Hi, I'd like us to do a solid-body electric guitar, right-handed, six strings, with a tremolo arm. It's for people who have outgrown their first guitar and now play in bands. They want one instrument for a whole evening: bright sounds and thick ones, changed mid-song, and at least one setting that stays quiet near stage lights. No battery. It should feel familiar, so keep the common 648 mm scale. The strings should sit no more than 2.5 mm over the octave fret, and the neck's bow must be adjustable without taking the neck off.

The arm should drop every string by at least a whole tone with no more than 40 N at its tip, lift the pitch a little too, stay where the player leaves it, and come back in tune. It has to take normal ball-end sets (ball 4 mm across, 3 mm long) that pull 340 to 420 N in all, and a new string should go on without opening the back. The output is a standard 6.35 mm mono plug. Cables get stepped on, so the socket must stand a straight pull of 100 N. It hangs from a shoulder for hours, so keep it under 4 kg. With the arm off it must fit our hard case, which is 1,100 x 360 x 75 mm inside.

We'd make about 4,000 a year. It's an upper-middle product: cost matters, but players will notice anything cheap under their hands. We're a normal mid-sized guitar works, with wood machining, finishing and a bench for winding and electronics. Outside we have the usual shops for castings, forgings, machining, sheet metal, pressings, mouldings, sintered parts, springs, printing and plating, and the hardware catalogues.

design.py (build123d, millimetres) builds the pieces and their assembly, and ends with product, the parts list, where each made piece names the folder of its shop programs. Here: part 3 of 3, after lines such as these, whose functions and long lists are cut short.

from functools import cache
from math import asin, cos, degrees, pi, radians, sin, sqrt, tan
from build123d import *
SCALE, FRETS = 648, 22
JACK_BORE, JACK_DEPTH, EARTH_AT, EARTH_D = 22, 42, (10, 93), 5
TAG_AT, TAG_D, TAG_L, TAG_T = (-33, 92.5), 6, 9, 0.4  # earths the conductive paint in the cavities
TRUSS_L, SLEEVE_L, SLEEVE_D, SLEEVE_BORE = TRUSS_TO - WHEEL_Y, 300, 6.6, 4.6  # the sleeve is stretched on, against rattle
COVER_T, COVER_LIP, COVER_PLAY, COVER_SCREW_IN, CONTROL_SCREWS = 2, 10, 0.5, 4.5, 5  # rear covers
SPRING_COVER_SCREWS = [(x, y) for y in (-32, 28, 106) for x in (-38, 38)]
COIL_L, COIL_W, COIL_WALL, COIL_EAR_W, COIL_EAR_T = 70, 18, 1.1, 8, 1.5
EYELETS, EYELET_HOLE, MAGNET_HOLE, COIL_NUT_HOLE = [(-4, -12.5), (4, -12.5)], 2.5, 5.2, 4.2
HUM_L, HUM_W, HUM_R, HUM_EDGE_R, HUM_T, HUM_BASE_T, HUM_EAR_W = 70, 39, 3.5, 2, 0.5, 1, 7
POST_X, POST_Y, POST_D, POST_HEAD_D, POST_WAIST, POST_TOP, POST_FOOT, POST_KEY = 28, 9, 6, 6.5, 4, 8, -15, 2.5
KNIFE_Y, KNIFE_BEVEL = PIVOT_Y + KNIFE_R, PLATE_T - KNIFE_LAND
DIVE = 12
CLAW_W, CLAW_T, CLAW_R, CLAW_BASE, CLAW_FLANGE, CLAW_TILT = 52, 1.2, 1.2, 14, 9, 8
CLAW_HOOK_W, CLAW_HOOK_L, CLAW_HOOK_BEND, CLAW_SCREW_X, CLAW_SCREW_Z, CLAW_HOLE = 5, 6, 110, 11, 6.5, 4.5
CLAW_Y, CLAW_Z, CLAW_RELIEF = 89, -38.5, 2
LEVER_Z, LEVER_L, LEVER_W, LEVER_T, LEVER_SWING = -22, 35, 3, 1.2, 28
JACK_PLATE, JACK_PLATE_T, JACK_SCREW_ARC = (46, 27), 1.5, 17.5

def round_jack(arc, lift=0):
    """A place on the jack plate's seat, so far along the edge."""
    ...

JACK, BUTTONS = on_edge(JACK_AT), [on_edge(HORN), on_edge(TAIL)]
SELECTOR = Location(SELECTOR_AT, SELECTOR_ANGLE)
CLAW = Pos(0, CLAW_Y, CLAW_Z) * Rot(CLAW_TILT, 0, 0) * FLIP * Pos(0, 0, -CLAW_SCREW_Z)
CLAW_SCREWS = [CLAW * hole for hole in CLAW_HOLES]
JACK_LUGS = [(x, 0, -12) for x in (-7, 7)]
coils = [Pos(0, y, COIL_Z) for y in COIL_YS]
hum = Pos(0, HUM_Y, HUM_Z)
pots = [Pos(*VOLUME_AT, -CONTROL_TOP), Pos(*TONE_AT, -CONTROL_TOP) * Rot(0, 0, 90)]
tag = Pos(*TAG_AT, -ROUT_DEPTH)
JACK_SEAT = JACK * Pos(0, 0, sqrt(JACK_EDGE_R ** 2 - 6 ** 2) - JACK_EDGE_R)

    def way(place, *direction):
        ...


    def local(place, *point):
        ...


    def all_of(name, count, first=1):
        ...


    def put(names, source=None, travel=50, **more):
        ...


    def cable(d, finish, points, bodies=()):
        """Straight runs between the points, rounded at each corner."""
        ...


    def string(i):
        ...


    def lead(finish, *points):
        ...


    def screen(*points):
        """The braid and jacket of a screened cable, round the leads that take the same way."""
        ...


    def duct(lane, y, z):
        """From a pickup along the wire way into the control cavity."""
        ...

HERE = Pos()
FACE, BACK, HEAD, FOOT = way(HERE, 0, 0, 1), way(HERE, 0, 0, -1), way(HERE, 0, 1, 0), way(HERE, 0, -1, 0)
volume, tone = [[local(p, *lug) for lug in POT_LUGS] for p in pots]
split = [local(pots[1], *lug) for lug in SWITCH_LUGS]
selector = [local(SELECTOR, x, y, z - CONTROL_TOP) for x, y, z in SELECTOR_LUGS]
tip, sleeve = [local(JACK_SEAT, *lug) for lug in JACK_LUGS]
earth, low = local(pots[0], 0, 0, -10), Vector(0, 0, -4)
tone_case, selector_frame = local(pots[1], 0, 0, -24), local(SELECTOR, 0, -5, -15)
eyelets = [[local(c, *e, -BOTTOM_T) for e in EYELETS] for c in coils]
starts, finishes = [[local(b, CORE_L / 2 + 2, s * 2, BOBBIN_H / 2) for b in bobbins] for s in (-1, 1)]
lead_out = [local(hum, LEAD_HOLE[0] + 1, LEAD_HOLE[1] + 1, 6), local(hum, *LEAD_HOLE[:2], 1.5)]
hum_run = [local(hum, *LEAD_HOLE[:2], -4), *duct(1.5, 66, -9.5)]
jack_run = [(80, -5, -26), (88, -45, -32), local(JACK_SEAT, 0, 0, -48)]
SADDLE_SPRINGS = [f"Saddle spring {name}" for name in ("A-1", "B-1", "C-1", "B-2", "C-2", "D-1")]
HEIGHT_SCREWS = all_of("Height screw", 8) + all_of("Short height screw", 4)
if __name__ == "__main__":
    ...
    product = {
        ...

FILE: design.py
        "cables": [
            *[string(i) for i in range(6)],
            # Ends of the windings
            *[cable(0.3, "copper", [local(c, x, -COIL_W / 2 + 2, 0.2), local(c, x, y + 1, 0.2)]) for c in coils for x, y in EYELETS],
            # Hot leads to the selector, returns to the volume pot's case
            *[lead("white", e[1], (e[1].X, e[1].Y, -12.5), *duct(k, e[1].Y, -12.5), selector[k] + Vector(-8, 0, 0), selector[k]) for k, e in enumerate(eyelets)],
            *[lead("black", e[0], (e[0].X, e[0].Y, -14), *duct(k, e[0].Y, -14), earth + low, earth) for k, e in enumerate(eyelets)],
            # The humbucker's like coils stand on opposite poles and are joined finish to finish: the strings' signals add, and hum cancels
            lead("red", finishes[0], local(hum, 33.6, -5, 5), local(hum, 33.6, 9, 5), finishes[1]),
            lead("white", starts[1], local(hum, 33.6, 8, 9.5), *lead_out, *hum_run, selector[2] + Vector(-8, 0, 0), selector[2]),
            # Its return runs through its base, which earths base and cover, and on through the screen
            lead("black", starts[0], local(hum, 32, -15, 6), local(hum, 32, -15, 0)),
            screen(local(hum, 30, 9, -HUM_BASE_T), *hum_run, earth + low, earth),
            # The junction of its coils goes to the pull switch
            lead("red", finishes[1], local(hum, 33.6, 12, 7), *lead_out, *hum_run, (90, 40, -25), split[0] + Vector(5, 18, 0), split[0]),
            # Selector to the volume's clockwise end and the tone's anticlockwise end, so that both are full up clockwise
            lead("white", selector[3], volume[2] + Vector(6, -4, -8), volume[2]),
            lead("white", volume[2], tone[0] + Vector(2, 18, 3), tone[0] + Vector(2, 0, 3), tone[0]),
            # Volume's wiper to the jack's tip, in a screen from its case to the jack's sleeve
            lead("white", volume[1], volume[1] + Vector(2, -4, -10), *jack_run, local(JACK_SEAT, JACK_LUGS[0][0], 0, -35), tip),
            screen(earth, earth + 2 * low, *jack_run, local(JACK_SEAT, JACK_LUGS[1][0], 0, -35), sleeve),
            # Earth: volume's anticlockwise end, pull switch, tone pot's case, selector's frame, claw, and the cavities' paint, on which the foils lie
            lead("black", volume[0], volume[0] + 2 * low, earth + low, earth),
            lead("black", earth, earth + 2 * low, split[1] + Vector(4, 10, -3), split[1]),
            lead("black", split[1], split[1] + 2 * low, tone_case + low / 2, tone_case),
            lead("black", selector_frame, local(SELECTOR, 0, -10, -15), earth + 2 * low, earth),
            lead("black", local(CLAW, 0, CLAW_T, CLAW_SCREW_Z), (0, EARTH_AT[1], CLAW_Z), (*EARTH_AT, -31), (*EARTH_AT, -14), *duct(3, EARTH_AT[1] - 2, -14), earth + low, earth),
            lead("black", local(tag, TAG_L - 1, 0, TAG_T), local(tag, TAG_L + 4, -3.5, 2), *duct(2, TAG_AT[1] - 3.5, -14), earth + low, earth),
        ],
        "order": [
            put("Body-1"),
            put(all_of("Post bushing", 2), FACE, 25),
            put(all_of("Pivot post", 2), FACE, 20),
            put("Earth tag-1", FACE, 20), put("Tag screw-1", FACE, 30),
            {"group": "truss rod", "steps": [
                put("Truss rod-1"), put("Truss sleeve-1", HEAD, TRUSS_L), put("Left-hand truss block-1", FOOT, 40), put("Right-hand truss block-1", HEAD, 25),
                put("Truss wheel-1", FOOT, 10), put("Truss bar-1", FACE, 10)]},
            {"group": "neck", "steps": [
                put("Neck-1"), put("@truss rod", FACE, 20), put(all_of("Index pin", 2), FACE, 10), put("Fingerboard-1", FACE, 10),
                put(all_of("Side dot", 10), way(HERE, -1, 0, 0), 5),
                put([*all_of("Marker", 8), "Long marker-1", "String nut-1"], FACE, 10), put([f"Fret {n}-1" for n in range(1, FRETS + 1)], FACE, 5),
                *[put([f"Tuner {part}-{k}" for part in ("case", "post", "key")], BACK, 30) for k in range(1, 7)],
                put(all_of("Tuner washer", 6), FACE, 15), put(all_of("Tuner bush", 6), FACE, 25), put(all_of("Tuner screw", 6), BACK, 20),
                put(all_of("Guide spacer", 2), FACE, 15), put(all_of("String guide", 2), FACE, 15), put(all_of("Guide screw", 2), FACE, 20)]},
            put("@neck", FACE, 40),
            put("Neck cushion-1", BACK, 10), put("Neck plate-1", BACK, 10), put(all_of("Neck screw", 4), BACK, 55),
            {"group": "humbucker", "steps": [
                put("Humbucker base-1"), put("Grommet-1", BACK, 5), put("Bar magnet-1", FACE, 10),
                *[step for k in (1, 2) for step in (
                    {"group": f"bobbin {k}", "steps": [put(f"Bobbin-{k}"), put(f"Humbucker winding-{k}", in_place="wound")]}, put(f"@bobbin {k}", FACE, 20))],
                put(all_of("Bobbin screw", 4), BACK, 15), put(all_of("Pole screw", 12), FACE, 15), put("Humbucker cover-1", FACE, 20)]},
            put([*all_of("Humbucker spring", 2), "Humbucker pad-1"], FACE, 20), put("@humbucker", FACE, 20), put(all_of("Humbucker screw", 2), FACE, 45),
            *[{"group": f"single coil {k + 1}", "steps": [
                put(f"Coil bottom-{k + 1}"), put(all_of("Eyelet", 2, 2 * k + 1), FACE, 5), put(all_of("Coil nut", 2, 2 * k + 1), BACK, 5),
                put(all_of("Rod magnet", 6, 6 * k + 1), FACE, 10), put(f"Coil top-{k + 1}", FACE, 10),
                put(f"Single-coil winding-{k + 1}", in_place="wound"), put(f"Coil cover-{k + 1}", FACE, 20)]} for k in range(2)],
            {"group": "pickguard", "steps": [
                put("Pickguard-1"), put("Guard foil-1", BACK, 5), put(all_of("Coil screw", 4), FACE, 20), put(all_of("Coil spring", 4), BACK, 20),
                put("@single coil 1", BACK, 25), put("@single coil 2", BACK, 25)]},
            put("@pickguard", FACE, 30), put(all_of("Guard screw", 8), FACE, 15),
            put(["Selector-1", "Selector lever-1"], BACK, 65), put(all_of("Selector screw", 2), FACE, 15), put("Selector tip-1", FACE, 15),
            put(["Volume pot-1", "Volume shaft-1"], BACK, 65),
            {"group": "tone pot", "steps": [put(["Tone pot-1", "Tone shaft-1"]), put("Capacitor-1", way(pots[1], 0, -1, 0), 10)]},
            put("@tone pot", BACK, 65), put(all_of("Panel washer", 2), FACE, 20), put(all_of("Panel nut", 2), FACE, 20),
            {"group": "jack", "steps": [
                put("Jack plate-1"), put("Jack-1", way(JACK, 0, 0, -1), 10), put("Panel washer-3", way(JACK, 0, 0, 1), 10), put("Panel nut-3", way(JACK, 0, 0, 1), 10)]},
            put("@jack", way(JACK, 0, 0, 1), 35),
            *[put(f"Jack screw-{k}", way(JACK * round_jack(s * JACK_SCREW_ARC), 0, 0, 1), 15) for k, s in ((1, -1), (2, 1))],
            {"group": "bridge", "steps": [
                put("Block-1"), put("Bridge plate-1", FACE, 10), put(all_of("Block screw", 3), FACE, 15), put("Arm socket-1", FACE, 20),
                put("Arm bush-1", FACE, 10), put("Drag screw-1", FOOT, 10), put(all_of("Length screw", 6), FOOT, 20),
                put(SADDLE_SPRINGS, HEAD, 20),
                *[put(name, HEAD, 20) for name in all_of("Saddle", 6)], put(HEIGHT_SCREWS, FACE, 15)]},
            put("@bridge", path=[way(HERE, 0, POST_Y - KNIFE_Y, 0), way(HERE, 0, 0, 50)]),
            put("Claw-1", BACK, 20), put(all_of("Claw screw", 2), way(CLAW_SCREWS[0], 0, 0, 1), 50), put(all_of("Tremolo spring", 3), BACK, 20),
            {"group": "control cover", "steps": [put("Control cover-1"), put("Cover foil-1", FACE, 5)]}, put("@control cover", BACK, 10),
            put(all_of("Ball end", 6), BACK, 30), put("Spring cover-1", BACK, 10), put(all_of("Cover screw", len(SPRING_COVER_SCREWS) + CONTROL_SCREWS), BACK, 15),
            put(all_of("Knob", 2), FACE, 20), put(all_of("Knob screw", 2), FOOT, 10),
            *[put(f"{name}-{k}", way(b, 0, 0, 1), 35) for k, b in enumerate(BUTTONS, 1) for name in ("Felt washer", "Strap button", "Button screw")],
            put("Arm-1", FACE, 25),
        ],
        "show": [
            {"move": {"key 1": 180, "key 4": -180, "key 6": 180}, "seconds": 1},
            {"move": {"selector": LEVER_SWING, "volume": 150, "tone.slide": 3.5}, "seconds": 1},
            {"move": {"swing": 20}, "seconds": 0.5},
            {"move": {"tremolo": DIVE}, "seconds": 1}, {"move": {"tremolo": -2}, "seconds": 0.7},
            {"move": {"tremolo": 6}, "seconds": 0.5}, {"move": {"tremolo": 0}, "seconds": 0.5},
            {"move": {"selector": -LEVER_SWING, "swing": 0, "tone.slide": 0}, "seconds": 1},
        ],
        "spec": {"size": [326, 86, 979], "grams": 3500, "loads": [{"joint": "tremolo", "newtons": 45}]},
        "stands": False,
        "mounted": all_of("Strap button", 2),
    }
